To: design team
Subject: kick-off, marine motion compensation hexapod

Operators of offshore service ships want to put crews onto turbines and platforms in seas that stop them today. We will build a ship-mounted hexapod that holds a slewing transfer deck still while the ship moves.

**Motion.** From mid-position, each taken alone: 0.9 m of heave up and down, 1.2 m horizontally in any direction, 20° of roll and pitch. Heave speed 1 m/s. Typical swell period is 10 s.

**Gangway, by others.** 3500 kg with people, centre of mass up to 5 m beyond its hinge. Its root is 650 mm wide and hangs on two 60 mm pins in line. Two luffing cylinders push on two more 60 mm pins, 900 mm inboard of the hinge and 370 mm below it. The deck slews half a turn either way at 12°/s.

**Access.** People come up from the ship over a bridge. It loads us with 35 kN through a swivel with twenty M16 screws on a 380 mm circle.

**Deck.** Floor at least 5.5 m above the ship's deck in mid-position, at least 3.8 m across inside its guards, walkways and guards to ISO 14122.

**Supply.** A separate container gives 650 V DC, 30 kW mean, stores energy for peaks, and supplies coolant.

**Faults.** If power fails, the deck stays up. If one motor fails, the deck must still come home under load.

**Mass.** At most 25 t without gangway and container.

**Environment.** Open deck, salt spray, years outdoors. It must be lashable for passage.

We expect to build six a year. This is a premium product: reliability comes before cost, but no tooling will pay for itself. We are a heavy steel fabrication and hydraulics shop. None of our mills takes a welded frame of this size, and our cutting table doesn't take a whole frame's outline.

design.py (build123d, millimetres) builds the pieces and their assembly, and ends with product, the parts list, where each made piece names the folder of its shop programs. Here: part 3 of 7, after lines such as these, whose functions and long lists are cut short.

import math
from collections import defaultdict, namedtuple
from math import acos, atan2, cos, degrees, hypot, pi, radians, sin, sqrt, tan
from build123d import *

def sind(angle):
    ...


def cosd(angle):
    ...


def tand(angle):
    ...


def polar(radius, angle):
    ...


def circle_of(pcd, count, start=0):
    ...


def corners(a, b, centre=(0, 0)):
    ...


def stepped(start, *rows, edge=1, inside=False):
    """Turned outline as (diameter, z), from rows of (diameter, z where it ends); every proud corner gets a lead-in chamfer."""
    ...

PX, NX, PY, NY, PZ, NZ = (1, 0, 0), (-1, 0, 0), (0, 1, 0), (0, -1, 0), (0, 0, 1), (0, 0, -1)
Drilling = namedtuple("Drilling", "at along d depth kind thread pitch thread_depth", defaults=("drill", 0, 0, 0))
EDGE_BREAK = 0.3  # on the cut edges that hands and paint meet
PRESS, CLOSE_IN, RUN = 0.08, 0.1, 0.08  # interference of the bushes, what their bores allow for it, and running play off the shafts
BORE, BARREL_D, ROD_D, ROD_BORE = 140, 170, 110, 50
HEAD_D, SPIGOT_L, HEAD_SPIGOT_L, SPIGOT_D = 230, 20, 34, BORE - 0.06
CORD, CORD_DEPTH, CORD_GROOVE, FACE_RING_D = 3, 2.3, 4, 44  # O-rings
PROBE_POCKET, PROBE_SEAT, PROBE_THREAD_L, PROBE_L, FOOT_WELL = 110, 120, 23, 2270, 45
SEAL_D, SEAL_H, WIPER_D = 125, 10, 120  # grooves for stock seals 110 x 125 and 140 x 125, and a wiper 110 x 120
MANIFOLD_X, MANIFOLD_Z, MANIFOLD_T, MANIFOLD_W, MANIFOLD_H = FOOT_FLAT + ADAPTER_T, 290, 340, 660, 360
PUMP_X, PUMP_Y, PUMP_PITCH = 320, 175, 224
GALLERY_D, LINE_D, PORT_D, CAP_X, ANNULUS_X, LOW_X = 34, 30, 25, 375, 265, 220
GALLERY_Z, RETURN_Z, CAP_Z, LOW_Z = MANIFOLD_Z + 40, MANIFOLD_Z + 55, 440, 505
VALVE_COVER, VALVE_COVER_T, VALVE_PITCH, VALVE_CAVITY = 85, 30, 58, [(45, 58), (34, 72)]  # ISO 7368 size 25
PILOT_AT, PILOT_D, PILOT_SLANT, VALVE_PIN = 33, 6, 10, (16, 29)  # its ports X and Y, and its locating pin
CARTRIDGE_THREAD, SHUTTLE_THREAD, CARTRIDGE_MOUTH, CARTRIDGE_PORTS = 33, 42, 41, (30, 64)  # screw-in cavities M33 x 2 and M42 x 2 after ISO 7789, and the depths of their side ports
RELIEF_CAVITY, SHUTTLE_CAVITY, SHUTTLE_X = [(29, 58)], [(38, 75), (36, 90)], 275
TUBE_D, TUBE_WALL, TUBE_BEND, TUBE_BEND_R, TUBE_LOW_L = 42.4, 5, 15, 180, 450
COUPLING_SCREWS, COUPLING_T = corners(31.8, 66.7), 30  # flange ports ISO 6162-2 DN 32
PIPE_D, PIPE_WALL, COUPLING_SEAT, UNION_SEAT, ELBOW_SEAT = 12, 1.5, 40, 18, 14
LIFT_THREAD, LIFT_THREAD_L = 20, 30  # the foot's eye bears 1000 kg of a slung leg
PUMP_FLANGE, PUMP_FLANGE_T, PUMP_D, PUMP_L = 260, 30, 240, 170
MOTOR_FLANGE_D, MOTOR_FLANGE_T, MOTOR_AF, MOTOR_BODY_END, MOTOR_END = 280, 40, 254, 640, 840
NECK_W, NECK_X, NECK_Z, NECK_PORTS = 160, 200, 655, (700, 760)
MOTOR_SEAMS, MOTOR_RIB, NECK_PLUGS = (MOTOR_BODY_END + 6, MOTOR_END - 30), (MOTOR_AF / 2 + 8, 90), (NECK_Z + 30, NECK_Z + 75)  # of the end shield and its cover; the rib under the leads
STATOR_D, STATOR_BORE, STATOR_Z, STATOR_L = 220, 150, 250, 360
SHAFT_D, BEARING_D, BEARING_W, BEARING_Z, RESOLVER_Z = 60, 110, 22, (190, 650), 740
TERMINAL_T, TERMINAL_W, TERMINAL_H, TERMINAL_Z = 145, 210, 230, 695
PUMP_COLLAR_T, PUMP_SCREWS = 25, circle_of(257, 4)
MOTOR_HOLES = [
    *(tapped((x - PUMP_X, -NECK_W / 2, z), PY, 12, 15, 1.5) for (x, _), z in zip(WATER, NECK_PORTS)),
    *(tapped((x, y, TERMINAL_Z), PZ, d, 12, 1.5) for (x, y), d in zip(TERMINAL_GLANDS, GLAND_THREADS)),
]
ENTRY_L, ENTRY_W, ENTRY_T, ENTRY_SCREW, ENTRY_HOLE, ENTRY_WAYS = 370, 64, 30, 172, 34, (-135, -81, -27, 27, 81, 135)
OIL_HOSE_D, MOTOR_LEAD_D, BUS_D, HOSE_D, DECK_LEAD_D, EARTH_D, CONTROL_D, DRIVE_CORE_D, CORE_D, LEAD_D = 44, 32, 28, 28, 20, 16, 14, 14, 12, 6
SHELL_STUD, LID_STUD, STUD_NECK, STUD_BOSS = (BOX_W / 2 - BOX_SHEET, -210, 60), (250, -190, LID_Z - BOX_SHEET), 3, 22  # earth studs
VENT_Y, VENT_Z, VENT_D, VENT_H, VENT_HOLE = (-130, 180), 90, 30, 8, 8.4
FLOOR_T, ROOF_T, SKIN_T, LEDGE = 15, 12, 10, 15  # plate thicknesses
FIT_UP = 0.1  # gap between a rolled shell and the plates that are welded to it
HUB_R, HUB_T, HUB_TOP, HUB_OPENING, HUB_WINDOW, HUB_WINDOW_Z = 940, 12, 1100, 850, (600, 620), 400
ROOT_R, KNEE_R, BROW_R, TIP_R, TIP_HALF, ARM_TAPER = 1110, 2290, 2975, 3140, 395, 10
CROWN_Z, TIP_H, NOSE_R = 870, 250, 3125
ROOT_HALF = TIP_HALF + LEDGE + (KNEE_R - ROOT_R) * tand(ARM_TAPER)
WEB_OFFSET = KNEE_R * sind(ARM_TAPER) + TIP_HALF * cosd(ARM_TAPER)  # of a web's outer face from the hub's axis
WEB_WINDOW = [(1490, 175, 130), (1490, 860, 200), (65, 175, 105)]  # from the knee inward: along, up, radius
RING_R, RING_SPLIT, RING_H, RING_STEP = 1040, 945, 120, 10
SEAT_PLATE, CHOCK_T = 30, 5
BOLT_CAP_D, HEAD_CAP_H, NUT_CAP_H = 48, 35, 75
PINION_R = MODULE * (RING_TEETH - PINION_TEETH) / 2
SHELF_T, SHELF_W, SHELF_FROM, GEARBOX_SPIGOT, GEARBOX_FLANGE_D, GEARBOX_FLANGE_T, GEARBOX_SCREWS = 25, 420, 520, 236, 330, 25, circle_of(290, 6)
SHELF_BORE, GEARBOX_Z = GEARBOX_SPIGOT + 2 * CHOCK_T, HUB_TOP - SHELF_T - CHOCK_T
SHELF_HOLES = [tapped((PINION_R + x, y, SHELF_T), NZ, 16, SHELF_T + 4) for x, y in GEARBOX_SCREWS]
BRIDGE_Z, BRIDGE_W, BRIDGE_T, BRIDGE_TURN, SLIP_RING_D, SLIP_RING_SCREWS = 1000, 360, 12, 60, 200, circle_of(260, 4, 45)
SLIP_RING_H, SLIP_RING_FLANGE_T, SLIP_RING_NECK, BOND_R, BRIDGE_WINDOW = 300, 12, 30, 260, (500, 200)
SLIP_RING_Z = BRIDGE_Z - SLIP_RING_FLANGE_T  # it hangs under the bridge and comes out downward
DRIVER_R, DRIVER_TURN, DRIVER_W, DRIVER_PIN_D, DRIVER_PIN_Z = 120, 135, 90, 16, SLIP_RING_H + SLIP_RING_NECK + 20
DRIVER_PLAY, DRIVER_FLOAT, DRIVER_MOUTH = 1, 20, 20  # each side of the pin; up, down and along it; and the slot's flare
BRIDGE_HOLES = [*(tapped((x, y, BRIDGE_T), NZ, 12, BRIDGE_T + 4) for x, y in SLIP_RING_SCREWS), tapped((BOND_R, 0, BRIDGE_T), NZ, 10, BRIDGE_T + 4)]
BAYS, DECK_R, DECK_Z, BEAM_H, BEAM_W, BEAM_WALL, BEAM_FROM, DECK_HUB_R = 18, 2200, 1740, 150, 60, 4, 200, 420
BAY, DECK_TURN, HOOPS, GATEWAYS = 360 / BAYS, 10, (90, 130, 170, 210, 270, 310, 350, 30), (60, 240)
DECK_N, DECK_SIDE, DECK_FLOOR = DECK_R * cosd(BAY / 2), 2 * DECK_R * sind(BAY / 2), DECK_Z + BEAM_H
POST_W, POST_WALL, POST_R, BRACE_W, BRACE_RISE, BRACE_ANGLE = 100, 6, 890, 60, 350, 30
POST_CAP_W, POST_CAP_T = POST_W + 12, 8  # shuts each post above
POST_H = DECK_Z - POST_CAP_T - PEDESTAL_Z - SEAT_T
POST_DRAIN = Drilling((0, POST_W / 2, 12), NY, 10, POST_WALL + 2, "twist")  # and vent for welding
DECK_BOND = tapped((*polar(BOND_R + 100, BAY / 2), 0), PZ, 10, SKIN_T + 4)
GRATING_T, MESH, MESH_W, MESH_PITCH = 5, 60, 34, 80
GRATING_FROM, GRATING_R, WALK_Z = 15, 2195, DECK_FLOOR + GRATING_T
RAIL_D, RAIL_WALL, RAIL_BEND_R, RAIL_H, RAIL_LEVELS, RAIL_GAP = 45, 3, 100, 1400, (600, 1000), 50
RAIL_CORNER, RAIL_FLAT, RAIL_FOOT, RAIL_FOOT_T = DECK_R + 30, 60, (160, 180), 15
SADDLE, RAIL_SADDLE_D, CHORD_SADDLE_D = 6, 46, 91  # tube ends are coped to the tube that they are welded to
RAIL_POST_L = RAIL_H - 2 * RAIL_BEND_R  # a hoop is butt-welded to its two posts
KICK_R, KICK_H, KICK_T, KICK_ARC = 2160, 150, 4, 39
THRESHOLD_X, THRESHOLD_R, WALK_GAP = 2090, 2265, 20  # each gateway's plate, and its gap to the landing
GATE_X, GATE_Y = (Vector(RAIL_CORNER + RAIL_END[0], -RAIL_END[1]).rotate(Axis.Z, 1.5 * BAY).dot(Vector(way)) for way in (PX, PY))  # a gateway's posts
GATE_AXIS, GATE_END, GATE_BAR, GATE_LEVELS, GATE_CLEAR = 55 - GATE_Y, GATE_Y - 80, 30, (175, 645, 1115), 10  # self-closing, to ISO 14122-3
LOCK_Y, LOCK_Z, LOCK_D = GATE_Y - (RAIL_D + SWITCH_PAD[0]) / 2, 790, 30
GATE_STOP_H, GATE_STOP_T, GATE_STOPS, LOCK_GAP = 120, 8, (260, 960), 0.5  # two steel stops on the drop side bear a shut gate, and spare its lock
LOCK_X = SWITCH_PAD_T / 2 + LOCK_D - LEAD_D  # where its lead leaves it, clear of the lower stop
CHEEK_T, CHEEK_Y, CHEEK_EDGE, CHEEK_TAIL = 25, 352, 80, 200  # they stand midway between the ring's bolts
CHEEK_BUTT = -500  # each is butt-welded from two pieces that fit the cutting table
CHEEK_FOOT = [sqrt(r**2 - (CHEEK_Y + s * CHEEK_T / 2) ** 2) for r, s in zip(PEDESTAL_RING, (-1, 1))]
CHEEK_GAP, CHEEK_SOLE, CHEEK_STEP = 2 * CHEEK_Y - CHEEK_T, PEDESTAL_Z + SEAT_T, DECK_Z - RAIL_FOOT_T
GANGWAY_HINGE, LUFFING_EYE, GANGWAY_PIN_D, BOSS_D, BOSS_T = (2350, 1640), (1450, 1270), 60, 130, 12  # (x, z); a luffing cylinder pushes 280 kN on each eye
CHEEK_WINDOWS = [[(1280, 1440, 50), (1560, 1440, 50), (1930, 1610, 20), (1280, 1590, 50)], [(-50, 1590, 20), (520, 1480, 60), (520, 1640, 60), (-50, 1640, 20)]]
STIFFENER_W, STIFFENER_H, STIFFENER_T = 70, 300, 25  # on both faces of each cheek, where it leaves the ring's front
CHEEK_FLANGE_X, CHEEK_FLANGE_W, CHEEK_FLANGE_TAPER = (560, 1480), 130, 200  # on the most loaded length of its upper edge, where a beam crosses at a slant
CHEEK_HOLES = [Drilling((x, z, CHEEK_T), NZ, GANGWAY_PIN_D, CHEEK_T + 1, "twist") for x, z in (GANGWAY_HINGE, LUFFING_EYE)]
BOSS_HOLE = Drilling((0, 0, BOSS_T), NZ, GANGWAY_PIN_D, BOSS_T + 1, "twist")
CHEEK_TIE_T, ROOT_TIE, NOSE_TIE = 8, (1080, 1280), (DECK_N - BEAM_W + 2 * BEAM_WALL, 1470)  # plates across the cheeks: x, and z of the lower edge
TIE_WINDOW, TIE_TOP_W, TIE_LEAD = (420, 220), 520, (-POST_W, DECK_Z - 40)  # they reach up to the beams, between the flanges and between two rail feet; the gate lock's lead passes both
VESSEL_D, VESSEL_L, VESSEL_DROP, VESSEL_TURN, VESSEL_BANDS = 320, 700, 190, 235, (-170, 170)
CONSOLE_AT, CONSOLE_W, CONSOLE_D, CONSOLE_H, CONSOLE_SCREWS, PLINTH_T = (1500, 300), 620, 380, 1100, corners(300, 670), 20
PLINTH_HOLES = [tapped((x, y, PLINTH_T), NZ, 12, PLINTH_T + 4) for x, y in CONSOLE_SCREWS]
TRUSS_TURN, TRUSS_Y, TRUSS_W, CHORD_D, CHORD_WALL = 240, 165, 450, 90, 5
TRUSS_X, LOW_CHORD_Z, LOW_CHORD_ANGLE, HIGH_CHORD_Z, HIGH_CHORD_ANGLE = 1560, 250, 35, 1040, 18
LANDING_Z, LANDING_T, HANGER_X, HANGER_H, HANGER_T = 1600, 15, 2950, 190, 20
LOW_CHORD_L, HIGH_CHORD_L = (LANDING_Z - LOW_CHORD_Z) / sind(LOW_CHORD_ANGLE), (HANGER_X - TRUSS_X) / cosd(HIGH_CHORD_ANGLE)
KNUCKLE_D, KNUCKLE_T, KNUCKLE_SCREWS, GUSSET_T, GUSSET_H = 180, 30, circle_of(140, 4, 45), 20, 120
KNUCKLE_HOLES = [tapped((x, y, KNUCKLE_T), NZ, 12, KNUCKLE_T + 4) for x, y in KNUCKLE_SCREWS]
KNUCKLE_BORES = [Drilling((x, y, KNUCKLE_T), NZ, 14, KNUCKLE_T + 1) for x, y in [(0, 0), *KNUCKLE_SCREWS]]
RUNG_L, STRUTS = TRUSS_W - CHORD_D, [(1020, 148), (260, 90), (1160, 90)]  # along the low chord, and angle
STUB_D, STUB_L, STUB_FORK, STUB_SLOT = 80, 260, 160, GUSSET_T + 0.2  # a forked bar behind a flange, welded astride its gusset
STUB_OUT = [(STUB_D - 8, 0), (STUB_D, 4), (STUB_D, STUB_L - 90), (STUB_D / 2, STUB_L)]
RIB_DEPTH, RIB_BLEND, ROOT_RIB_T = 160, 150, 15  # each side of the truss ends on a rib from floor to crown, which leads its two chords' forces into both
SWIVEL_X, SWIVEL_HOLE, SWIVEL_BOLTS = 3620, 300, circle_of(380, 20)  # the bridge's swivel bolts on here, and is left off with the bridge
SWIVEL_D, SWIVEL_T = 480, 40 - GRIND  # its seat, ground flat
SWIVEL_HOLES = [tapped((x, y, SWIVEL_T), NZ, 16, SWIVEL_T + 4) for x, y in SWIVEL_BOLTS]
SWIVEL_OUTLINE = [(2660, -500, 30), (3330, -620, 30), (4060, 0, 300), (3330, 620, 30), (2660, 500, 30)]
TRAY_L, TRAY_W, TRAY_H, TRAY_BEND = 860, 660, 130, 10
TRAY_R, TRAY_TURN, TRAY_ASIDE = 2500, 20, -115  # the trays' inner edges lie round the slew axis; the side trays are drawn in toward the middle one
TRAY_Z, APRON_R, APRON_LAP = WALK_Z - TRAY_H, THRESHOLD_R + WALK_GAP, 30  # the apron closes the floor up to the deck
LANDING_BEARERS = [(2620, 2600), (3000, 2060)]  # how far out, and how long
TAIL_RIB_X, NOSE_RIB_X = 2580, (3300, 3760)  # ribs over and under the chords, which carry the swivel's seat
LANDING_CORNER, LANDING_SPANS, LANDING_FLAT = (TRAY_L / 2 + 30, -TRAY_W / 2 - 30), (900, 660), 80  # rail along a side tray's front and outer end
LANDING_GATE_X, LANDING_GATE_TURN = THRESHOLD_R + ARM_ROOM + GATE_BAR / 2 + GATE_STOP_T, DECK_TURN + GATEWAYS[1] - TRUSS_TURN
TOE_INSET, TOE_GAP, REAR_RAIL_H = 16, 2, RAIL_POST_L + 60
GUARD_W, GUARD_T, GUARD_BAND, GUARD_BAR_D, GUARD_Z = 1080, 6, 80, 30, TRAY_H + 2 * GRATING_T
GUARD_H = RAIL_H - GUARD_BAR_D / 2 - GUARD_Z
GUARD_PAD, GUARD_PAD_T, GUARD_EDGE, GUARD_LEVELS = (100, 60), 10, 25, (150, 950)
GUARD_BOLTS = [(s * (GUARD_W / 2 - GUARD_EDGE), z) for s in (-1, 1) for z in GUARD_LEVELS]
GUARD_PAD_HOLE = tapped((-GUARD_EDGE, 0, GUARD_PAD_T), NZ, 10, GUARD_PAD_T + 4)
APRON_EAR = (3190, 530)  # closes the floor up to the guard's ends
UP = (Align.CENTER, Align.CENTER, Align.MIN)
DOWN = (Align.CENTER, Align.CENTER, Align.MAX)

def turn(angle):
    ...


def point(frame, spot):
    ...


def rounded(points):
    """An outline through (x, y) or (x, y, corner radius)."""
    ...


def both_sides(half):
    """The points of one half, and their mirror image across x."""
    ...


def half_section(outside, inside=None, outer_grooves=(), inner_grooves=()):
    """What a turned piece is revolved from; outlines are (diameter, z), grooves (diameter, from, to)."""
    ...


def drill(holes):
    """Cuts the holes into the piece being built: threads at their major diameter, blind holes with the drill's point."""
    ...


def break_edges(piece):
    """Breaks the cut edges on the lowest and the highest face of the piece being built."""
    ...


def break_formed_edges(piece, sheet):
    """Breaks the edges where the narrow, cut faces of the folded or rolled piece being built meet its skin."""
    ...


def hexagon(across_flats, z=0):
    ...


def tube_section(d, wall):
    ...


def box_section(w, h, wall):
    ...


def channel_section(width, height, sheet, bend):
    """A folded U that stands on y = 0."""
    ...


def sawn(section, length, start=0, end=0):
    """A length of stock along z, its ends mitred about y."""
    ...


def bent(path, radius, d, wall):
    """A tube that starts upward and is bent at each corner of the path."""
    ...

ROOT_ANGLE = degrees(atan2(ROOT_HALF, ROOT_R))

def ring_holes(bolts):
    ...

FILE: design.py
def make_ring_flange(radii, bolts):
    """A third of the flange under or over the slewing ring, with its seat upward."""
    with BuildPart() as flange:
        Cylinder(radii[1], SEAT_PLATE, arc_size=120, align=None)
        Cylinder(radii[0], SEAT_PLATE, align=UP, mode=Mode.SUBTRACT)
        break_edges(flange)
        drill(ring_holes(bolts))
    return flange.part


def make_ring_chock(inner_r, outer_r, bolts):
    with BuildPart() as chock:
        extrude(tube_section(2 * outer_r, outer_r - inner_r), amount=CHOCK_T)
        with Locations(*bolts):
            Hole(13)
    return chock.part


def make_drive_chock():
    """On the gearbox's flange and round its spigot."""
    with BuildPart() as chock:
        Cylinder(GEARBOX_FLANGE_D / 2, CHOCK_T, align=UP)
        Cylinder(SHELF_BORE / 2, CHOCK_T + SHELF_T, align=UP)
        Hole(GEARBOX_SPIGOT / 2)
        with Locations(*GEARBOX_SCREWS):
            Hole(8.75)
    return chock.part


def make_drive_shelf():
    with BuildPart() as shelf:
        with BuildSketch():
            with Locations((SHELF_FROM, 0)):
                Rectangle(HUB_R, SHELF_W, align=(Align.MIN, Align.CENTER))
            Circle(HUB_R - HUB_T - FIT_UP, mode=Mode.INTERSECT)
            with Locations((PINION_R, 0)):
                Circle(SHELF_BORE / 2, mode=Mode.SUBTRACT)
        extrude(amount=SHELF_T)
        break_edges(shelf)
        drill(SHELF_HOLES)
    return shelf.part


def make_hub_bridge():
    with BuildPart() as bridge:
        with BuildSketch():
            Circle(HUB_R - HUB_T - FIT_UP)
            Rectangle(2 * HUB_R, BRIDGE_W, mode=Mode.INTERSECT)
            Circle(SLIP_RING_D / 2 + 1, mode=Mode.SUBTRACT)
            with GridLocations(HUB_R + BOND_R, 0, 2, 1):
                SlotOverall(*BRIDGE_WINDOW, mode=Mode.SUBTRACT)
        extrude(amount=BRIDGE_T)
        break_edges(bridge)
        drill(BRIDGE_HOLES)
    return bridge.part


# ================================================================ transfer deck
def make_deck_post():
    with BuildPart() as post:
        extrude(box_section(POST_W, POST_W, POST_WALL), amount=POST_H)
        drill([POST_DRAIN])
    return post.part


def make_post_cap():
    with BuildPart() as cap:
        with BuildSketch():
            RectangleRounded(POST_CAP_W, POST_CAP_W, 3 * POST_WALL)
        extrude(amount=POST_CAP_T)
        break_edges(cap)
    return cap.part


def make_deck_beam():
    return sawn(box_section(BEAM_W, BEAM_H, BEAM_WALL), DECK_N - BEAM_W - BEAM_FROM)


def make_rim_beam():
    return sawn(box_section(BEAM_W, BEAM_H, BEAM_WALL), DECK_SIDE - BEAM_W * tand(BAY / 2), -BAY / 2, BAY / 2)


def make_deck_brace():
    return sawn(box_section(BRACE_W, BRACE_W, BEAM_WALL), BRACE_RISE / sind(BRACE_ANGLE), BRACE_ANGLE, BRACE_ANGLE - 90)


def make_slip_ring_driver():
    """x runs down from the rotor's pin."""
    slot, tip = DRIVER_PIN_D / 2 + DRIVER_PLAY, DRIVER_FLOAT + DRIVER_MOUTH / tand(30)
    half = [(SLIP_RING_Z + DRIVER_PIN_Z + SKIN_T - DECK_Z, DRIVER_W / 2), (tip, DRIVER_W / 2), (tip, slot + DRIVER_MOUTH), (DRIVER_FLOAT, slot), (-DRIVER_FLOAT - slot, slot, 5)]
    with BuildPart() as fork:
        extrude(rounded(both_sides(half)), amount=SKIN_T)
        break_edges(fork)
    return fork.part


def make_deck_hub():
    with BuildPart() as hub:
        Cylinder(DECK_HUB_R, SKIN_T, align=UP)
        Box(2 * DECK_R, CHEEK_GAP, SKIN_T, rotation=(0, 0, GATEWAYS[0]), align=UP, mode=Mode.INTERSECT)
        break_edges(hub)
        drill([DECK_BOND])
    return hub.part


def mesh_spots(x_range, half_width):
    """Middles of the grating's openings; half_width(x) is the room to either side."""
    rows = [(x, int((2 * half_width(x) - MESH) // MESH_PITCH) + 1) for x in range(*x_range, MESH_PITCH)]
    return [(x, (k - (count - 1) / 2) * MESH_PITCH) for x, count in rows for k in range(count)]


GRATING_MESH = mesh_spots((DECK_HUB_R + 120, DECK_R - 120), lambda x: (x - MESH / 2) * tand(BAY / 2) - BEAM_W / 2)


def mesh_opening():
    """What one opening takes out of a walkway's plate, with both its edges broken."""
    with BuildPart() as opening:
        with BuildSketch():
            Rectangle(MESH_W + 2 * EDGE_BREAK, MESH + 2 * EDGE_BREAK)
        extrude(amount=GRATING_T / 2, taper=45)
        mirror(about=Plane.XY.offset(GRATING_T / 2))
        Box(MESH_W, MESH, GRATING_T, align=UP)
    return opening.part


def make_grating():
    opening = mesh_opening()
    with BuildPart() as grating:
        with BuildSketch():
            add(rounded(both_sides([polar(GRATING_FROM, BAY / 2), polar(2 * GRATING_R, BAY / 2)])))
            Circle(GRATING_R, mode=Mode.INTERSECT)
        extrude(amount=GRATING_T)
        break_edges(grating)
        with Locations(*GRATING_MESH):
            add(opening, mode=Mode.SUBTRACT)
    return grating.part


def make_threshold():
    with BuildPart() as plate:
        with BuildSketch():
            with Locations((THRESHOLD_X, 0)):
                RectangleRounded(DECK_R, 2 * GATE_Y - RAIL_D - 4, 10, align=(Align.MIN, Align.CENTER))
            Circle(THRESHOLD_R, mode=Mode.INTERSECT)
            with Locations((GATE_X + LOCK_X, -LOCK_Y)):
                Circle(LEAD_D, mode=Mode.SUBTRACT)  # for the lock's lead
            with Locations(*(polar(KICK_R, s * (1.5 * BAY - KICK_ARC / 2 + 0.3)) for s in (-1, 1))):
                Circle(16, mode=Mode.SUBTRACT)  # round the kick plates' ends
        extrude(amount=GRATING_T)
        break_edges(plate)
    return plate.part


def make_gangway_cheek():
    """x along the gateway, y up; the deck's beams lie on it, and it reaches under a rail foot."""
    (hinge_x, hinge_z), (eye_x, eye_z) = GANGWAY_HINGE, LUFFING_EYE
    end = hinge_x + CHEEK_EDGE
    arch = [(CHEEK_BUTT, DECK_Z), (CHEEK_BUTT, DECK_Z - CHEEK_TAIL), (CHEEK_FOOT[0] - 100, CHEEK_SOLE, 600)]
    nose = [(RING_R + 20, CHEEK_SOLE, 600), (eye_x + 10, eye_z - CHEEK_EDGE - 5, CHEEK_EDGE), (end, hinge_z - 60, CHEEK_EDGE - 10), (end, CHEEK_STEP, CHEEK_EDGE)]
    with BuildPart() as cheek:
        with BuildSketch():
            add(rounded([*arch, *nose, (CHEEK_FLANGE_X[0] - 2, CHEEK_STEP), (CHEEK_FLANGE_X[0] - RAIL_FOOT_T, DECK_Z)]))
            for window in CHEEK_WINDOWS:
                add(rounded(window), mode=Mode.SUBTRACT)
        extrude(amount=CHEEK_T)
        break_edges(cheek)
        drill(CHEEK_HOLES)
    return cheek.part


def make_cheek_tail():
    """It holds the cheek down to the rear of the pedestal ring."""
    (inner, outer), waist = CHEEK_FOOT, DECK_Z - CHEEK_TAIL
    with BuildPart() as tail:
        extrude(rounded([(CHEEK_BUTT, DECK_Z), (-inner, DECK_Z), (-outer, waist), (-outer, CHEEK_SOLE), (-inner, CHEEK_SOLE), (60 - inner, waist, 120), (CHEEK_BUTT, waist)]), amount=CHEEK_T)
        break_edges(tail)
    return tail.part


def make_cheek_flange():
    (start, end), side = CHEEK_FLANGE_X, CHEEK_FLANGE_W / 2
    with BuildPart() as flange:
        extrude(rounded(both_sides([(end, CHEEK_T / 2), (end - CHEEK_FLANGE_TAPER, side, 200), (start + CHEEK_FLANGE_TAPER, side, 200), (start, CHEEK_T / 2)])), amount=RAIL_FOOT_T)
        break_edges(flange)
    return flange.part


def make_cheek_stiffener():
    with BuildPart() as stiffener:
        extrude(rounded([(0, 0), (STIFFENER_W, 0), (STIFFENER_W, 30), (15, STIFFENER_H), (0, STIFFENER_H)]), amount=STIFFENER_T)
        break_edges(stiffener)
    return stiffener.part


def make_cheek_boss():
    with BuildPart() as boss:
        Cylinder(BOSS_D / 2, BOSS_T, align=UP)
        drill([BOSS_HOLE])
        chamfer(boss.edges().group_by(Axis.Z)[-1], EDGE_BREAK)
    return boss.part


def make_cheek_tie(nose):
    side = CHEEK_GAP / 2
    half = [(side, (NOSE_TIE if nose else ROOT_TIE)[1]), (side, CHEEK_STEP), (TIE_TOP_W / 2, CHEEK_STEP), (TIE_TOP_W / 2 - RAIL_FOOT_T, DECK_Z)]
    with BuildPart() as tie:
        with BuildSketch():
            add(rounded(half + [(-x, z) for x, z in reversed(half)]))
            with Locations(TIE_LEAD):
                Circle(LEAD_D, mode=Mode.SUBTRACT)
            if not nose:
                with Locations((0, (ROOT_TIE[1] + DECK_Z) / 2)):
                    SlotOverall(*TIE_WINDOW, mode=Mode.SUBTRACT)
        extrude(amount=CHEEK_TIE_T)
        break_edges(tie)
    return tie.part


def make_gate_stop():
    """x across the gateway, from behind the gate's stile to the post."""
    stile, post = GATE_END - GATE_BAR - 10, GATE_Y - sqrt(RAIL_D**2 - GATE_BAR**2) / 2
    with BuildPart() as stop:
        extrude(rounded(both_sides([(stile, GATE_STOP_H / 2, 15), (post, GATE_STOP_H / 2)])), amount=GATE_STOP_T)
        break_edges(stop)
    return stop.part


def make_kick_plate():
    with BuildPart() as plate:
        with BuildSketch(Plane.XZ):
            with Locations((KICK_R, 0)):
                Rectangle(KICK_T, KICK_H, align=(Align.MAX, Align.MIN))
        revolve(axis=Axis.Z, revolution_arc=KICK_ARC)
        break_formed_edges(plate, KICK_T)
    return plate.part


def make_rail_hoop(path):
    return bent(path, RAIL_BEND_R, RAIL_D, RAIL_WALL)


def saddles(length, start, end, d):
    """The cuts that cope both ends of a tube to the tubes that it lies between."""
    cuts = []
    for z, mitre, s in ((0, start, -1), (length, end, 1)):
        along, reach = Vector(cosd(mitre), 0, sind(mitre)), (RAIL_D / 2 + SADDLE) / cosd(mitre)
        cuts.append(Drilling(tuple(Vector(0, 0, z) + Vector(-sind(mitre), 0, cosd(mitre)) * (s * d / 2) - along * reach), tuple(along), d, 2 * reach, "flat"))
    return cuts


def coped(length, start, end, d):
    with BuildPart() as tube:
        add(Pos(0, 0, -SADDLE / cosd(start)) * sawn(tube_section(RAIL_D, RAIL_WALL), length + SADDLE / cosd(start) + SADDLE / cosd(end), start, end))
        drill(saddles(length, start, end, d))
    return tube.part


STANCHION_L = RAIL_H - RAIL_D / 2


def make_rail_post():
    return sawn(tube_section(RAIL_D, RAIL_WALL), RAIL_POST_L)


def make_stanchion():
    with BuildPart() as post:
        extrude(tube_section(RAIL_D, RAIL_WALL), amount=STANCHION_L + SADDLE)
        drill(saddles(STANCHION_L, 0, 0, RAIL_SADDLE_D)[1:])
    return post.part


def make_knee_rail(span):
    return coped(span - RAIL_D, 0, 0, RAIL_SADDLE_D)


def make_truss_brace(length, start=0, end=0):
    return coped(length, start, end, CHORD_SADDLE_D)


def make_rail_foot(width):
    with BuildPart() as foot:
        with BuildSketch(), Locations((RAIL_D - RAIL_FOOT[0] / 2 - 10, 0)):
            RectangleRounded(RAIL_FOOT[0], width, 25)
        extrude(amount=RAIL_FOOT_T)
        break_edges(foot)
    return foot.part


def make_vessel_rail():
    with BuildPart() as rail:
        with BuildSketch():
            SlotCenterToCenter(2 * VESSEL_BANDS[1], BEAM_W)
            with Locations(*((x, 0) for x in VESSEL_BANDS)):
                Circle(7, mode=Mode.SUBTRACT)
        extrude(amount=SKIN_T)
        break_edges(rail)
    return rail.part


def make_console_plinth():
    with BuildPart() as plinth:
        with BuildSketch():
            RectangleRounded(CONSOLE_D + 20, CONSOLE_W + 120, 20)
            Circle(CONSOLE_D / 2 - 50, mode=Mode.SUBTRACT)
        extrude(amount=PLINTH_T)
        break_edges(plinth)
        drill(PLINTH_HOLES)
    return plinth.part


# ================================================================ access truss and landing
def make_chord(length, mitre):
    return sawn(tube_section(CHORD_D, CHORD_WALL), length, 0, mitre)


def make_chord_flange(threaded):
    with BuildPart() as flange:
        Cylinder(KNUCKLE_D / 2, KNUCKLE_T, align=UP)
        break_edges(flange)
        drill(KNUCKLE_HOLES if threaded else KNUCKLE_BORES)
    return flange.part


def chord_point(high, along, aside=0):
    """(x, z) of a point beside the low or the high chord."""
    z, angle = (HIGH_CHORD_Z, HIGH_CHORD_ANGLE) if high else (LOW_CHORD_Z, LOW_CHORD_ANGLE)
    return TRUSS_X + along * cosd(angle) - aside * sind(angle), z + along * sind(angle) + aside * cosd(angle)


def strut_cuts(k):
    """Length and mitres of a strut from the low chord to the high one."""
    along, angle = STRUTS[k]
    (x, z), (u, w) = chord_point(False, along, CHORD_D / 2), chord_point(True, 0, -CHORD_D / 2)
    length = ((w - z) * cosd(HIGH_CHORD_ANGLE) - (u - x) * sind(HIGH_CHORD_ANGLE)) / sind(angle - HIGH_CHORD_ANGLE)
    return length, angle - 90 - LOW_CHORD_ANGLE, angle - 90 - HIGH_CHORD_ANGLE


def gusset_y(side):
    return TRUSS_Y + (side - 0.5) * TRUSS_W


def on_hub(side, thickness):
    """x where a plate in this side's plane meets the hub's shell."""
    return sqrt(HUB_R**2 - (abs(gusset_y(side)) - thickness / 2) ** 2)


def on_web(y, depth=0):
    """x of the face of the arm's web that the truss crosses."""
    return (WEB_OFFSET - depth - y * cosd(30 + ARM_TAPER)) / sind(30 + ARM_TAPER)


def crown_edge(side):
    y = gusset_y(side)
    return (hypot(ROOT_R, ROOT_HALF) * cosd(60 - ROOT_ANGLE) - (y + GUSSET_T / 2) / 2 if side else ROOT_R + (y - GUSSET_T / 2) / 2) / cosd(30)


def make_gusset(high, side):
    """Lies along its chord's line: a high one stands on the crown over a rib, the web's is backed by one, and the hub's is a rib itself."""
    stub = STUB_L - STUB_FORK if high or side else 0
    lower, upper = (chord_point(high, -2 * KNUCKLE_T - stub, s * GUSSET_H / 2) for s in (-1, 1))
    hub, edge, crown = on_hub(side, GUSSET_T), crown_edge(side), CROWN_Z + SKIN_T
    if high:
        outline = [(hub + GUSSET_T, crown + GUSSET_T), (hub + GUSSET_T, crown), (edge, crown), lower, upper]
    elif side:
        outline = [(hub, CROWN_Z), (hub, FLOOR_T), (lower[0] - GUSSET_H, FLOOR_T, RIB_BLEND), lower, upper, (hub + RIB_DEPTH, upper[1] + GUSSET_H, RIB_BLEND), (hub + RIB_DEPTH, CROWN_Z - GUSSET_H), (edge, CROWN_Z)]
    else:
        web = on_web(gusset_y(side) - GUSSET_T / 2)
        outline = [(web, WEB_WINDOW[0][1]), (web, FLOOR_T), (web + GUSSET_H / 2, FLOOR_T), lower, upper]
    with BuildPart() as gusset:
        extrude(rounded(outline), amount=GUSSET_T)
        break_edges(gusset)
    return gusset.part


def make_root_rib():
    """Inside the arm; it reaches the web under the window, and the crown's edge over it."""
    hub, web, sill = on_hub(0, ROOT_RIB_T), on_web(gusset_y(0) + ROOT_RIB_T / 2, SKIN_T), WEB_WINDOW[0][1]
    top, waist = min(web, crown_edge(0)), hub + RIB_DEPTH
    outline = [(hub, CROWN_Z), (hub, FLOOR_T), (web, FLOOR_T), (web, sill), (waist, sill + GUSSET_H, RIB_BLEND), (waist, CROWN_Z - 1.5 * GUSSET_H, RIB_BLEND), (top, CROWN_Z - GUSSET_H / 2), (top, CROWN_Z)]
    with BuildPart() as rib:
        extrude(rounded(outline), amount=ROOT_RIB_T)
        break_edges(rib)
    return rib.part


def make_chord_stub():
    with BuildPart() as stub:
        revolve(half_section(STUB_OUT), Axis.Z)
        with BuildSketch(Plane.YZ), Locations((0, STUB_L)):
            SlotCenterToCenter(2 * STUB_FORK, STUB_SLOT, rotation=90)
        extrude(amount=STUB_D, both=True, mode=Mode.SUBTRACT)
    return stub.part


def make_swivel_plate():
    with BuildPart() as plate:
        with BuildSketch():
            add(rounded(SWIVEL_OUTLINE))
            with Locations((SWIVEL_X, 0)):
                Circle(SWIVEL_HOLE / 2, mode=Mode.SUBTRACT)
                with Locations(*SWIVEL_BOLTS):
                    Circle(9, mode=Mode.SUBTRACT)
        extrude(amount=LANDING_T)
        break_edges(plate)
    return plate.part


def make_hanger_plate():
    with BuildPart() as plate:
        Box(HANGER_H, TRUSS_W + 2 * CHORD_D, HANGER_T, align=(Align.MAX, Align.CENTER, Align.MIN))
        break_edges(plate)
    return plate.part


def make_swivel_seat():
    with BuildPart() as seat:
        extrude(tube_section(SWIVEL_D, (SWIVEL_D - SWIVEL_HOLE) / 2), amount=SWIVEL_T)
        drill(SWIVEL_HOLES)
        chamfer(seat.edges().group_by(Axis.Z)[-1], EDGE_BREAK)
    return seat.part


def make_swivel_mesh():
    with BuildPart() as mesh:
        with BuildSketch():
            Circle(SWIVEL_HOLE / 2 - FIT_UP)
            with Locations(*(spot for spot in GridLocations(MESH_PITCH / 2, MESH_PITCH / 2, 7, 7).local_locations if spot.position.length < SWIVEL_HOLE / 2 - 25)):
                Rectangle(MESH / 2, MESH / 2, mode=Mode.SUBTRACT)
        extrude(amount=GRATING_T)
        break_edges(mesh)
    return mesh.part


def on_chord(high, x, over=1):
    """(x, z) on a chord's upper (1) or lower (-1) side."""
    z, angle = (HIGH_CHORD_Z, HIGH_CHORD_ANGLE) if high else (LOW_CHORD_Z, LOW_CHORD_ANGLE)
    return x, z + (x - TRUSS_X) * tand(angle) + over * CHORD_D / 2 / cosd(angle)


CHORD_MITRE = [chord_point(False, LOW_CHORD_L)[0] + s * CHORD_D / 2 / sind(LOW_CHORD_ANGLE) for s in (-1, 1)]
PLATE_X, HANGER_FRONT = SWIVEL_OUTLINE[0][0], HANGER_X + HANGER_T
TAIL_RIB = [on_chord(True, TAIL_RIB_X), on_chord(True, HANGER_X), (HANGER_X, LANDING_Z), (PLATE_X, LANDING_Z), (PLATE_X, LANDING_Z + LANDING_T), (TAIL_RIB_X, LANDING_Z + LANDING_T)]
WEB_RIB = [on_chord(False, HANGER_FRONT), on_chord(False, CHORD_MITRE[0] - 40), (CHORD_MITRE[0] - 40, LANDING_Z), (HANGER_FRONT, LANDING_Z)]
NOSE_RIB = [on_chord(False, NOSE_RIB_X[0], -1), on_chord(False, NOSE_RIB_X[0], -1.4), (NOSE_RIB_X[1], LANDING_Z - 25), (NOSE_RIB_X[1], LANDING_Z), (CHORD_MITRE[1], LANDING_Z)]


def make_landing_rib(outline):
    with BuildPart() as rib:
        extrude(rounded(outline), amount=SKIN_T)
        break_edges(rib)
    return rib.part


def make_landing_bearer(k):
    with BuildPart() as bearer:
        extrude(box_section(BEAM_W, BEAM_H, BEAM_WALL), amount=LANDING_BEARERS[k][1])
        break_edges(bearer)
    return bearer.part


def side_tray(hand):
    """The middle of the left (1) or right (-1) side tray: x along it, y toward the deck."""
    return turn(hand * TRAY_TURN) * Pos(TRAY_R + TRAY_W / 2, hand * TRAY_ASIDE) * turn(90)


def rear_posts(hand):
    """The gate's post on this side, and the end post of the side tray's rail."""
    end = point(side_tray(hand), (hand * LANDING_CORNER[0], LANDING_CORNER[1] + LANDING_SPANS[1]))
    return Vector(point(turn(LANDING_GATE_TURN), (LANDING_GATE_X, hand * GATE_Y))), Vector(end)


def rear_span(hand):
    gate, end = rear_posts(hand)
    return (end - gate).length


def make_apron():
    """It lies on the trays' edges, and covers the wedges between them."""
    along, deep, lap = TRAY_L / 2, TRAY_W / 2, APRON_LAP
    on_tray = [(lap - along, lap - deep), (lap - along, deep - lap), (along, deep - lap), (along, TRAY_W)]
    half = [(TRAY_R + lap, deep - lap), (TRAY_R + TRAY_L - lap, deep - lap), APRON_EAR, *(tuple(point(side_tray(1), spot)[:2]) for spot in on_tray)]
    with BuildPart() as apron:
        with BuildSketch():
            add(rounded(both_sides(half)))
            Circle(APRON_R, mode=Mode.SUBTRACT)
            with Locations(*(rear_posts(hand)[0] for hand in (1, -1))):
                Circle(RAIL_D / 2 + FIT_UP, mode=Mode.SUBTRACT)
            with Locations(turn(LANDING_GATE_TURN) * Pos(LANDING_GATE_X - LOCK_X, LOCK_Y)):
                Circle(LEAD_D, mode=Mode.SUBTRACT)  # for the lock's lead
        extrude(amount=GRATING_T)
        break_edges(apron)
    return apron.part


def rear_rail_path(hand):
    """The gate's post, bent over into the top rail."""
    return [(0, 0, 0), (0, 0, REAR_RAIL_H), (rear_span(hand) - RAIL_D / 2 + SADDLE, 0, REAR_RAIL_H)]


def rear_rail_saddle(hand):
    return [Drilling((rear_span(hand) + (RAIL_SADDLE_D - RAIL_D) / 2, 0, REAR_RAIL_H + RAIL_D / 2), NZ, RAIL_SADDLE_D, RAIL_D + 1, "flat")]


def make_rear_rail(hand):
    with BuildPart() as rail:
        add(bent(rear_rail_path(hand), RAIL_BEND_R, RAIL_D, RAIL_WALL))
        drill(rear_rail_saddle(hand))
    return rail.part


TOE_PLATES = {"Front toe plate": TRAY_L - APRON_LAP - TOE_INSET - TOE_GAP, "End toe plate": TRAY_W - APRON_LAP - TOE_INSET - KICK_T - TOE_GAP}
TOE_PLATES |= {f"{name} toe plate": rear_span(hand) - RAIL_D - 2 * TOE_GAP for name, hand in (("Left", 1), ("Right", -1))}


def make_toe_plate(name):
    with BuildPart() as plate:
        Box(TOE_PLATES[name], KICK_H, KICK_T, align=Align.MIN)
        break_edges(plate)
    return plate.part


def guard_x():
    """Where the landing's guard bears on its pads, at the outer side of the two front end posts."""
    return point(side_tray(1), (LANDING_CORNER[0] - LANDING_SPANS[0], LANDING_CORNER[1]))[0] + RAIL_D / 2


def make_landing_guard():
    """x across the landing, y up; toe plate and knee rail in one piece."""
    window = (GUARD_H - KICK_H - 2 * GUARD_BAND) / 2
    with BuildPart() as guard:
        with BuildSketch():
            Rectangle(GUARD_W, GUARD_H, align=(Align.CENTER, Align.MIN))
            with Locations(*((0, KICK_H + window / 2 + k * (window + GUARD_BAND)) for k in (0, 1))):
                RectangleRounded(GUARD_W - 2 * GUARD_BAND, window, 20, mode=Mode.SUBTRACT)
            with Locations(*GUARD_BOLTS):
                Circle(5.5, mode=Mode.SUBTRACT)
        extrude(amount=GUARD_T)
        break_edges(guard)
    return guard.part


def make_guard_bar():
    with BuildPart() as bar:
        Cylinder(GUARD_BAR_D / 2, GUARD_W, align=UP)
        break_edges(bar)
    return bar.part


def make_guard_pad():
    with BuildPart() as pad:
        Box(*GUARD_PAD, GUARD_PAD_T, align=UP)
        break_edges(pad)
        drill([GUARD_PAD_HOLE])
    return pad.part


TRAY_NOTCH = TRAY_BEND + 2 * GRATING_T
TRAY_MESH = mesh_spots((70 - TRAY_L // 2, TRAY_L // 2 - 60), lambda x: TRAY_W / 2 - 45)


def make_landing_tray():
    opening = mesh_opening()
    with BuildPart() as tray:
        extrude(Rot(-90, 0, 0) * channel_section(TRAY_L, TRAY_H, GRATING_T, TRAY_BEND), amount=TRAY_W / 2 - TRAY_NOTCH, both=True)
        extrude(Rot(-90, 90, 0) * channel_section(TRAY_W, TRAY_H, GRATING_T, TRAY_BEND), amount=TRAY_L / 2 - TRAY_NOTCH, both=True)
        break_formed_edges(tray, GRATING_T)
        with Locations((0, 0, -GRATING_T)), Locations(*TRAY_MESH):
            add(opening, mode=Mode.SUBTRACT)
    return tray.part


def landing_hoop_path(hand):
    """About the corner post of the left (1) or right (-1) side tray."""
    front, end, flat = (-hand * LANDING_SPANS[0], 0), (0, LANDING_SPANS[1]), LANDING_FLAT
    return [(*front, RAIL_POST_L), (*front, RAIL_H), (-hand * flat, -flat, RAIL_H), (hand * flat, flat, RAIL_H), (*end, RAIL_H), (*end, RAIL_POST_L)]


def make_landing_hoop(hand):
    return bent(landing_hoop_path(hand), RAIL_BEND_R, RAIL_D, RAIL_WALL)


# ================================================================ bought parts
def make_cap_screw(d, length):
    """ISO 4762."""
    head, key = {3: (5.5, 2.5), 6: (10, 5), 10: (16, 8), 12: (18, 10), 16: (24, 14), 20: (30, 17)}[d]
    with BuildPart() as screw:
        Cylinder(d / 2, length, align=DOWN)
        Cylinder(head / 2, d, align=UP)
        extrude(hexagon(key, d), amount=-0.55 * d, mode=Mode.SUBTRACT)
    return screw.part


def make_hex_bolt(d, length):
    """ISO 4017."""
    flats, head = {10: (16, 6.4), 12: (18, 7.5), 20: (30, 12.5), 24: (36, 15)}[d]
    with BuildPart() as bolt:
        Cylinder(d / 2, length, align=DOWN)
        extrude(hexagon(flats), amount=head)
    return bolt.part


def make_ring_nut():
    """ISO 4032 M24."""
    with BuildPart() as nut:
        extrude(hexagon(36), amount=21.5)
        Hole(12)
    return nut.part


def make_bolt_cap(height):
    """Filled with grease, and pushed onto an M24 head or nut."""
    with BuildPart() as cap:
        Cylinder(BOLT_CAP_D / 2, height, align=UP)
        chamfer(cap.edges().sort_by(Axis.Z)[-1], 4)
        extrude(hexagon(36), amount=height - 5, mode=Mode.SUBTRACT)
    return cap.part


def make_lock_nut(d):
    """ISO 7040."""
    flats, body, collar, height = {6: (10, 5.2, 9.4, 7), 8: (13, 6.8, 12.2, 9.2)}[d]
    with BuildPart() as nut:
        extrude(hexagon(flats), amount=body)
        Cylinder(collar / 2, height, align=UP)
        Hole(d / 2)
    return nut.part


def make_earth_stud():
    with BuildPart() as stud:
        revolve(half_section([(STUD_BOSS, 0), (STUD_BOSS, STUD_NECK), (8, STUD_NECK), (8, 16)]), Axis.Z)
    return stud.part


def make_box_vent():
    with BuildPart() as vent:
        revolve(half_section(stepped(-16, (8, 0), (VENT_D, VENT_H))), Axis.Z)
    return vent.part


GREASE_NIPPLE_D = 10  # thread, major diameter
GREASE_NIPPLE_DEEP = 5.5  # length of the thread

GREASE_NIPPLE_AF = 11  # hexagon, across flats
GREASE_NIPPLE_BODY = 3  # height of the hexagon
GREASE_NIPPLE_ANGLE = 0  # the head's lean from the thread's axis
GREASE_NIPPLE_Z = 3  # height at which the head's axis leaves the thread's
GREASE_NIPPLE_OUT = 0  # along the head's axis to its foot
GREASE_NIPPLE_HEAD = 6.5  # diameter of the head's bead, which the coupler grips


def make_grease_nipple_nipple():
    lean = math.radians(GREASE_NIPPLE_ANGLE)
    along = (math.sin(lean), 0, math.cos(lean))
    with BuildPart() as nipple:
        Cylinder(GREASE_NIPPLE_D / 2, GREASE_NIPPLE_DEEP, align=(Align.CENTER, Align.CENTER, Align.MAX))
        chamfer(nipple.edges().group_by(Axis.Z)[0], 0.6)
        with BuildSketch():
            RegularPolygon(GREASE_NIPPLE_AF / 2, 6, major_radius=False, rotation=30)  # a flat faces +x
        extrude(amount=GREASE_NIPPLE_BODY)
        with BuildSketch(Plane(origin=(0, 0, GREASE_NIPPLE_Z), x_dir=(along[2], 0, -along[0]), z_dir=(0, -1, 0))):  # half the head
            f = GREASE_NIPPLE_OUT
            Polygon((0, 0), (3, 0), (3, f), (2.45, f + 1.4), (2.45, f + 2.8), (GREASE_NIPPLE_HEAD / 2, f + 3.8), (GREASE_NIPPLE_HEAD / 2, f + 4.9), (1.6, f + 7.5), (0, f + 7.5), align=None)
        revolve(axis=Axis((0, 0, GREASE_NIPPLE_Z), along))
        with Locations(Plane(origin=(0, 0, GREASE_NIPPLE_Z), x_dir=(along[2], 0, -along[0]), z_dir=along).offset(GREASE_NIPPLE_OUT + 7.5)):
            Cylinder(1, 1, mode=Mode.SUBTRACT)
            with Locations((0, 0, -0.9)):
                Sphere(0.9)  # the ball that closes it
        with Locations((0, 0, -GREASE_NIPPLE_DEEP)):
            Cylinder(1.25, GREASE_NIPPLE_DEEP + GREASE_NIPPLE_Z, align=(Align.CENTER, Align.CENTER, Align.MIN), mode=Mode.SUBTRACT)
    return nipple.part


INTERNAL_CIRCLIP_T = 1.5  # ring thickness
INTERNAL_CIRCLIP_LUG = 5.4  # height of the lugs, across the ring
INTERNAL_CIRCLIP_B = 3.4  # ring's width opposite the gap
INTERNAL_CIRCLIP_HOLE = 2.5  # plier holes
INTERNAL_CIRCLIP_GROOVE = 37  # groove diameter
INTERNAL_CIRCLIP_GAP = 6.8  # gap between the lugs, fitted


def make_internal_circlip_ring():
    outer = INTERNAL_CIRCLIP_GROOVE / 2  # it presses on the groove's floor
    reach, across = outer - INTERNAL_CIRCLIP_LUG + INTERNAL_CIRCLIP_HOLE, INTERNAL_CIRCLIP_GAP / 2 + INTERNAL_CIRCLIP_HOLE  # a plier hole from the middle of the ring, and of the gap
    turn = math.asin(across / reach)
    with BuildPart() as ring:
        with BuildSketch() as flat:
            Circle(outer + INTERNAL_CIRCLIP_B)
            with Locations((0, -0.2 * INTERNAL_CIRCLIP_B)):
                Circle(outer - 0.8 * INTERNAL_CIRCLIP_B, mode=Mode.SUBTRACT)  # off centre: the ring thins towards its lugs
            with Locations(Location((0, 0, 0), (0, 0, math.degrees(turn)))):
                with Locations((-INTERNAL_CIRCLIP_GAP / 4, -outer)):
                    Rectangle(2 * INTERNAL_CIRCLIP_HOLE + INTERNAL_CIRCLIP_GAP / 2, 2 * INTERNAL_CIRCLIP_LUG)
            mirror(about=Plane.YZ)
            Circle(outer, mode=Mode.INTERSECT)
            Rectangle(INTERNAL_CIRCLIP_GAP, 2 * outer, align=(Align.CENTER, Align.MAX), mode=Mode.SUBTRACT)
            fillet(flat.vertices(), 0.2 * INTERNAL_CIRCLIP_B)
            with Locations(*[(side * across, -reach * math.cos(turn)) for side in (-1, 1)]):
                Circle(INTERNAL_CIRCLIP_HOLE / 2, mode=Mode.SUBTRACT)  # for the pliers
        extrude(amount=INTERNAL_CIRCLIP_T)
    return ring.part


def make_plain_pin(d, length):
    """A dowel or a set screw, from z = 0."""
    with BuildPart() as pin:
        Cylinder(d / 2, abs(length), align=UP if length > 0 else DOWN)
        chamfer(pin.edges().filter_by(GeomType.CIRCLE), 0.6)
        if length < 0:
            extrude(hexagon(d / 2), amount=-d / 2, mode=Mode.SUBTRACT)
    return pin.part


def cord_section(d, x=0, sides=16):
    with BuildSketch() as section, Locations((x, 0)):
        RegularPolygon(d / 2, sides)  # round cord and wire of bought rings and links
    return section.sketch


def make_o_ring(bore, cord):
    with BuildPart() as ring:
        revolve(Plane.XZ * cord_section(cord, (bore + cord) / 2), Axis.Z)
    return ring.part


def make_plain_ring(bore, d, height):
    """Piston seal, wiper, ring magnet, resolver or motor bearing."""
    with BuildPart() as ring:
        Cylinder(d / 2, height, align=UP)
        Hole(bore / 2)
    return ring.part


def make_split_ring(bore, height):
    """Wear band or back-up ring, in the barrel."""
    with BuildPart() as band:
        revolve(half_section([(SPIGOT_D, 0), (SPIGOT_D, height)], [(bore, 0), (bore, height)]), Axis.Z, 356)
    return band.part


def make_rod_seal():
    middle = (ROD_D + SEAL_D) / 2
    with BuildPart() as seal:
        revolve(half_section([(SEAL_D, 0), (SEAL_D, SEAL_H), (middle + 3, SEAL_H), (middle, SEAL_H / 2), (middle - 3, SEAL_H)], [(ROD_D + 0.4, 0), (ROD_D - 2.6, SEAL_H)]), Axis.Z)
    return seal.part


def make_stroke_probe():
    with BuildPart() as probe:
        revolve(half_section([(42, -70), (42, 0), (18, 0), (18, PROBE_THREAD_L - 1), (10, PROBE_THREAD_L - 1), (10, PROBE_L)]), Axis.Z)
        extrude(hexagon(46), amount=-14)
    return probe.part


def make_eye_bolt():
    with BuildPart() as bolt:
        revolve(half_section([(LIFT_THREAD, -LIFT_THREAD_L), (LIFT_THREAD, 0), (40, 0), (40, 6), (10, 14)]), Axis.Z)
        revolve(Pos(0, 0, 37) * cord_section(16, 28), Axis((0, 0, 37), PY))
    return bolt.part


def make_tube_coupling():
    """A four-bolt socket-weld flange, with its wrapping of petrolatum tape."""
    with BuildPart() as coupling:
        revolve(half_section([(92, 0), (100, 8), (100, COUPLING_T + 8), (54, 76), (50, 100)], [(32, 0), (32, COUPLING_SEAT), (TUBE_D, COUPLING_SEAT), (TUBE_D, 100)]), Axis.Z)
        extrude(tube_section(FACE_RING_D, CORD_GROOVE), amount=CORD_DEPTH, mode=Mode.SUBTRACT)
        drill([Drilling((x, y, z), PZ, d, 70, "flat") for x, y in COUPLING_SCREWS for z, d in ((0, 13.5), (COUPLING_T, 19))])
    return coupling.part


def make_pipe_union():
    with BuildPart() as union:
        extrude(hexagon(19), amount=UNION_SEAT + 16)
        Cylinder(6, 12, align=DOWN)
        Hole(3.5)
        with Locations((0, 0, UNION_SEAT)):
            Cylinder(PIPE_D / 2, 16, align=UP, mode=Mode.SUBTRACT)
    return union.part


BANJO_L = 45


def make_pipe_elbow(reach, banjo=False):
    """Its socket points down, and its stud to -x; a banjo has no stud, and stands still while its hollow screw is turned."""
    shank = [(22, 0), (22, BANJO_L)] if banjo else [(12, -12), (12, 0), (22, 0), (22, reach)]
    ways = [Drilling((0, 0, 0), PX, 12.2, BANJO_L), Drilling((reach - 6, 0, 0), PX, 17, 12, "flat")] if banjo else [Drilling((-12, 0, 0), PX, 7, reach + 12)]
    with BuildPart() as elbow:
        revolve(Rot(0, 90, 0) * half_section(shank), Axis.X)
        revolve(Pos(reach, 0, 0) * half_section([(22, -40), (36, -20), (36, 12), (20, 20)]), Axis((reach, 0, 0), PZ))
        drill([*ways, Drilling((reach, 0, -40), PZ, 9, 45), Drilling((reach, 0, -40), PZ, PIPE_D, 40 - ELBOW_SEAT, "flat")])
    return elbow.part


def make_banjo_screw(reach):
    with BuildPart() as screw:
        add(make_hex_bolt(12, BANJO_L + 12))
        drill([Drilling((0, 0, -BANJO_L - 12), PZ, 7, reach + 16), Drilling((-6, 0, reach - BANJO_L), PX, 5, 12)])
    return screw.part


def make_accumulator(d, length, stem):
    """Stands on its port, M33 x 2."""
    with BuildPart() as vessel:
        with Locations((0, 0, stem)):
            Cylinder(d / 2, length, align=UP)
        fillet(vessel.edges().filter_by(GeomType.CIRCLE), 0.3 * d)
        revolve(half_section([(33, -18), (33, 0), (40, 0), (40, stem + length + 30), (24, stem + length + 40), (24, stem + length + 70)]), Axis.Z)
        extrude(hexagon(55), amount=stem / 2)
        with Locations((0, 0, -18)):
            Cylinder(10, stem + 60, align=UP, mode=Mode.SUBTRACT)
        with Locations((0, 0, stem + 0.15 * d)):
            Cylinder(0.4 * d, length - 0.3 * d, align=UP, mode=Mode.SUBTRACT)
    return vessel.part


def make_screw_plug(d):
    """DIN 908."""
    length, collar, height, key = {22: (12, 27, 4, 10), 36: (16, 44, 5, 19)}[d]
    with BuildPart() as plug:
        revolve(half_section([(d, -length), (d, 0), (collar, 0), (collar, height)]), Axis.Z)
        extrude(hexagon(key, height), amount=-2 * height, mode=Mode.SUBTRACT)
    return plug.part


SENSOR_L, HOSE_TAIL_L, HOSE_AIMS = 45, 32, [(-sind(20), 0, -cosd(20)), NZ]


def make_pressure_sensor():
    with BuildPart() as sensor:
        revolve(half_section([(36, -16), (36, 0), (26, 0), (26, SENSOR_L)]), Axis.Z)
        extrude(hexagon(41), amount=12)
    return sensor.part


def make_hose_elbow(d, bore, reach):
    """Stud M36 x 2; the hose leaves toward +x."""
    with BuildPart() as tail:
        revolve(half_section([(36, -16), (36, 12), (d + 4, 12), (d + 4, reach + d / 2 + 3)]), Axis.Z)
        extrude(hexagon(41), amount=12)
        with Locations((reach / 2, 0, reach)):
            Cylinder(d / 2, reach, rotation=(0, 90, 0))
        drill([Drilling((0, 0, -16), PZ, bore + 2, reach + 17 + bore / 2), Drilling((reach, 0, reach), NX, bore, reach)])
    return tail.part


OIL_ELBOW_L, OIL_STUD_L, OIL_BORE = 42, 70, 26


def make_oil_hose_stud():
    """With its wrapping of petrolatum tape."""
    with BuildPart() as stud:
        revolve(half_section([(36, -16), (36, 12), (OIL_HOSE_D + 6, 22), (OIL_HOSE_D + 6, OIL_STUD_L)]), Axis.Z)
        extrude(hexagon(41), amount=12)
        Hole(OIL_BORE / 2)
    return stud.part


def make_fill_coupling():
    with BuildPart() as coupling:
        revolve(half_section([(36, -16), (36, 0), (22, 0), (22, 34)]), Axis.Z)
        extrude(hexagon(41), amount=10)
    return coupling.part


SOLENOID_L = 70


def sealed_land(d, start, end):
    """Outline of a valve's land, with the ridge of its O-ring and back-up rings against the bore."""
    middle = (start + end) / 2
    return [(d - 0.1, start), (d - 0.1, middle - 2.5), (d, middle - 2), (d, middle + 2), (d - 0.1, middle + 2.5), (d - 0.1, end)]


def make_slip_in_valve(piloted):
    """Cartridge and cover, drawn open; a seat valve has its pilot solenoid, a make-up valve only a spring."""
    (sleeve, sleeve_l), (nose, nose_l) = VALVE_CAVITY
    waist = [(nose - 0.1, -20), *sealed_land(sleeve, -20, 0), (sleeve - 0.1, VALVE_COVER_T + SOLENOID_L * piloted)]
    window, outlet = MANIFOLD_Z - GALLERY_Z, Vector(PY if piloted else PX)
    with BuildPart() as valve:
        Box(VALVE_COVER, VALVE_COVER, VALVE_COVER_T, align=UP)
        with GridLocations(VALVE_PITCH, VALVE_PITCH, 2, 2):
            Hole(6.75)
        revolve(half_section(sealed_land(nose, 0.1 - nose_l, -sleeve_l) + waist), Axis.Z)
        drill([Drilling((0, 0, -nose_l), PZ, PORT_D, nose_l + window + 14, "flat"), Drilling(Vector(0, 0, window) - outlet * nose, outlet, 22, 2 * nose)])
        if piloted:
            with Locations((VALVE_PIN[0], -VALVE_PIN[1])):
                Cylinder(2.5, 6, align=DOWN)
            drill([Drilling((s * PILOT_AT, 0, 0), PZ, PILOT_D, VALVE_COVER_T / 2) for s in (-1, 1)])
    return valve.part


def make_valve_cartridge(steps, size=CARTRIDGE_THREAD):
    """A sealed land in each step of its cavity, and a waist at each side port."""
    outline = [(size, -16), (size, 0)]
    for start, (d, _) in zip([CARTRIDGE_MOUTH, *(end for _, end in steps)], steps):
        outline = [*sealed_land(d, -start - 12, -start - 2), (22, -start - 2), (22, outline[0][1]), *outline]
    with BuildPart() as cartridge:
        revolve(half_section(outline), Axis.Z)
        extrude(hexagon(size + 8), amount=24)
    return cartridge.part


def make_lowering_valve():
    with BuildPart() as valve:
        add(make_valve_cartridge(RELIEF_CAVITY))
        revolve(half_section(stepped(20, (12, 40), (40, 55))), Axis.Z)
    return valve.part


def make_pump():
    with BuildPart() as pump:
        with BuildSketch():
            RectangleRounded(PUMP_FLANGE, PUMP_FLANGE, 18)
            with GridLocations(PUMP_PITCH, PUMP_PITCH, 2, 2):
                Circle(8.75, mode=Mode.SUBTRACT)
        extrude(amount=PUMP_FLANGE_T)
        revolve(half_section(stepped(PUMP_FLANGE_T - 4, (PUMP_D, PUMP_L - PUMP_COLLAR_T), (MOTOR_FLANGE_D, PUMP_L), edge=3)), Axis.Z)
        with Locations((0, 0, PUMP_FLANGE_T + 10)):
            Cylinder(PUMP_D / 2 - 15, PUMP_L, align=UP, mode=Mode.SUBTRACT)
        drill([Drilling((x - PUMP_X, 0, 0), PZ, d, PUMP_FLANGE_T) for x, d in ((CAP_X, PORT_D), (ANNULUS_X, PORT_D), (LOW_X, 20))])
        with BuildSketch(Plane.XY.offset(PUMP_L - PUMP_COLLAR_T)), Locations(*PUMP_SCREWS):  # heads of the unit's own M10 screws
            Circle(8)
            RegularPolygon(4, 6, major_radius=False, mode=Mode.SUBTRACT)
        extrude(amount=-10)
    return pump.part


def make_motor_case():
    with BuildPart() as case:
        revolve(half_section(stepped(PUMP_L, (MOTOR_FLANGE_D, PUMP_L + MOTOR_FLANGE_T), (PUMP_D, MOTOR_END), (150, MOTOR_END + 10), edge=4), outer_grooves=[(PUMP_D - 4, z, z + 2) for z in MOTOR_SEAMS]), Axis.Z)
        with BuildSketch(Plane.XY.offset(PUMP_L + MOTOR_FLANGE_T)):
            RegularPolygon(MOTOR_AF / 2, 8, major_radius=False, rotation=22.5)
            fillet(vertices(), 12)
            Rectangle(*MOTOR_RIB, align=(Align.MIN, Align.CENTER))
        extrude(amount=MOTOR_BODY_END - PUMP_L - MOTOR_FLANGE_T)
        with BuildSketch(Plane.XY.offset(NECK_Z)):
            RectangleRounded(NECK_X, NECK_W, 8, align=(Align.MIN, Align.CENTER))
        extrude(amount=MOTOR_END - NECK_Z - 6)
        room = [(BEARING_D, PUMP_L), (BEARING_D, BEARING_Z[0] + BEARING_W), (STATOR_D, BEARING_Z[0] + BEARING_W), (STATOR_D, BEARING_Z[1]), (BEARING_D, BEARING_Z[1]), (BEARING_D, MOTOR_END - 30)]
        revolve(half_section(room), Axis.Z, mode=Mode.SUBTRACT)
        middle = TERMINAL_Z + TERMINAL_H / 2
        for start, end, inset in ((0, TERMINAL_T - 22, 0), (TERMINAL_T - 22, TERMINAL_T - 20, 2), (TERMINAL_T - 20, TERMINAL_T, 0)):  # terminal box, seam and cover
            with BuildSketch(Plane.YZ.offset(NECK_X + start)), Locations((0, middle)):
                RectangleRounded(TERMINAL_W - 2 * inset, TERMINAL_H - 2 * inset, 10)
            extrude(amount=end - start)
        with Locations((NECK_X + TERMINAL_T / 2, 0, middle)):
            Box(TERMINAL_T - 16, TERMINAL_W - 16, TERMINAL_H - 24, mode=Mode.SUBTRACT)
            Box(TERMINAL_T / 2, TERMINAL_W - 8, 30, align=UP)  # terminal board
        cover_screws = [Drilling((NECK_X + TERMINAL_T, y, z), NX, 10, 4, "flat") for y, z in corners(TERMINAL_W - 24, TERMINAL_H - 24, (0, middle))]
        neck_plugs = [Drilling((NECK_X - 60, NECK_W / 2, MOTOR_END - 45), NY, 20, 8, "flat"), *(Drilling((NECK_X - 25, NECK_W / 2, z), NY, 10, 5, "flat") for z in NECK_PLUGS)]
        drill([*MOTOR_HOLES, *cover_screws, *neck_plugs, *(Drilling((x, y, MOTOR_END), NZ, 16, 8, "flat") for x, y in circle_of(196, 4, 45))])
    return case.part


def make_motor_stator():
    with BuildPart() as stator:
        revolve(half_section(stepped(-28, (STATOR_D - 20, 0), (STATOR_D + PRESS, STATOR_L), (STATOR_D - 20, STATOR_L + 28), edge=3), [(STATOR_BORE, -28), (STATOR_BORE, STATOR_L + 28)]), Axis.Z)
    return stator.part


def make_motor_rotor():
    """Shaft and magnets, with the pump's cylinder star and its nine pistons."""
    with BuildPart() as rotor:
        revolve(half_section(stepped(PUMP_FLANGE_T + 11, (150, 140), (SHAFT_D, STATOR_Z), (STATOR_BORE - 3, STATOR_Z + STATOR_L), (SHAFT_D, RESOLVER_Z + 30))), Axis.Z)
        with Locations((0, 0, 90)), PolarLocations(82, 9):
            Box(32, 34, 34)
    return rotor.part


def make_cable_gland(d, cable_d):
    """With its wrapping of petrolatum tape."""
    with BuildPart() as gland:
        revolve(half_section([(d, -10), (d, 0), (1.6 * d, 0), (1.8 * d, 0.4 * d), (1.7 * d, 1.1 * d), (d, 1.8 * d)]), Axis.Z)
        Hole(cable_d / 2)
    return gland.part


def make_cable_entry(grommets):
    """Frame and grommets as one; each grommet grips its cable."""
    with BuildPart() as frame:
        with BuildSketch():
            RectangleRounded(ENTRY_L, ENTRY_W, 6)
            for way, d in grommets:
                with Locations((way, 0)):
                    Circle(d / 2, mode=Mode.SUBTRACT)
            with GridLocations(2 * ENTRY_SCREW, 0, 2, 1):
                Circle(3.3, mode=Mode.SUBTRACT)
        extrude(amount=ENTRY_T)
    return frame.part
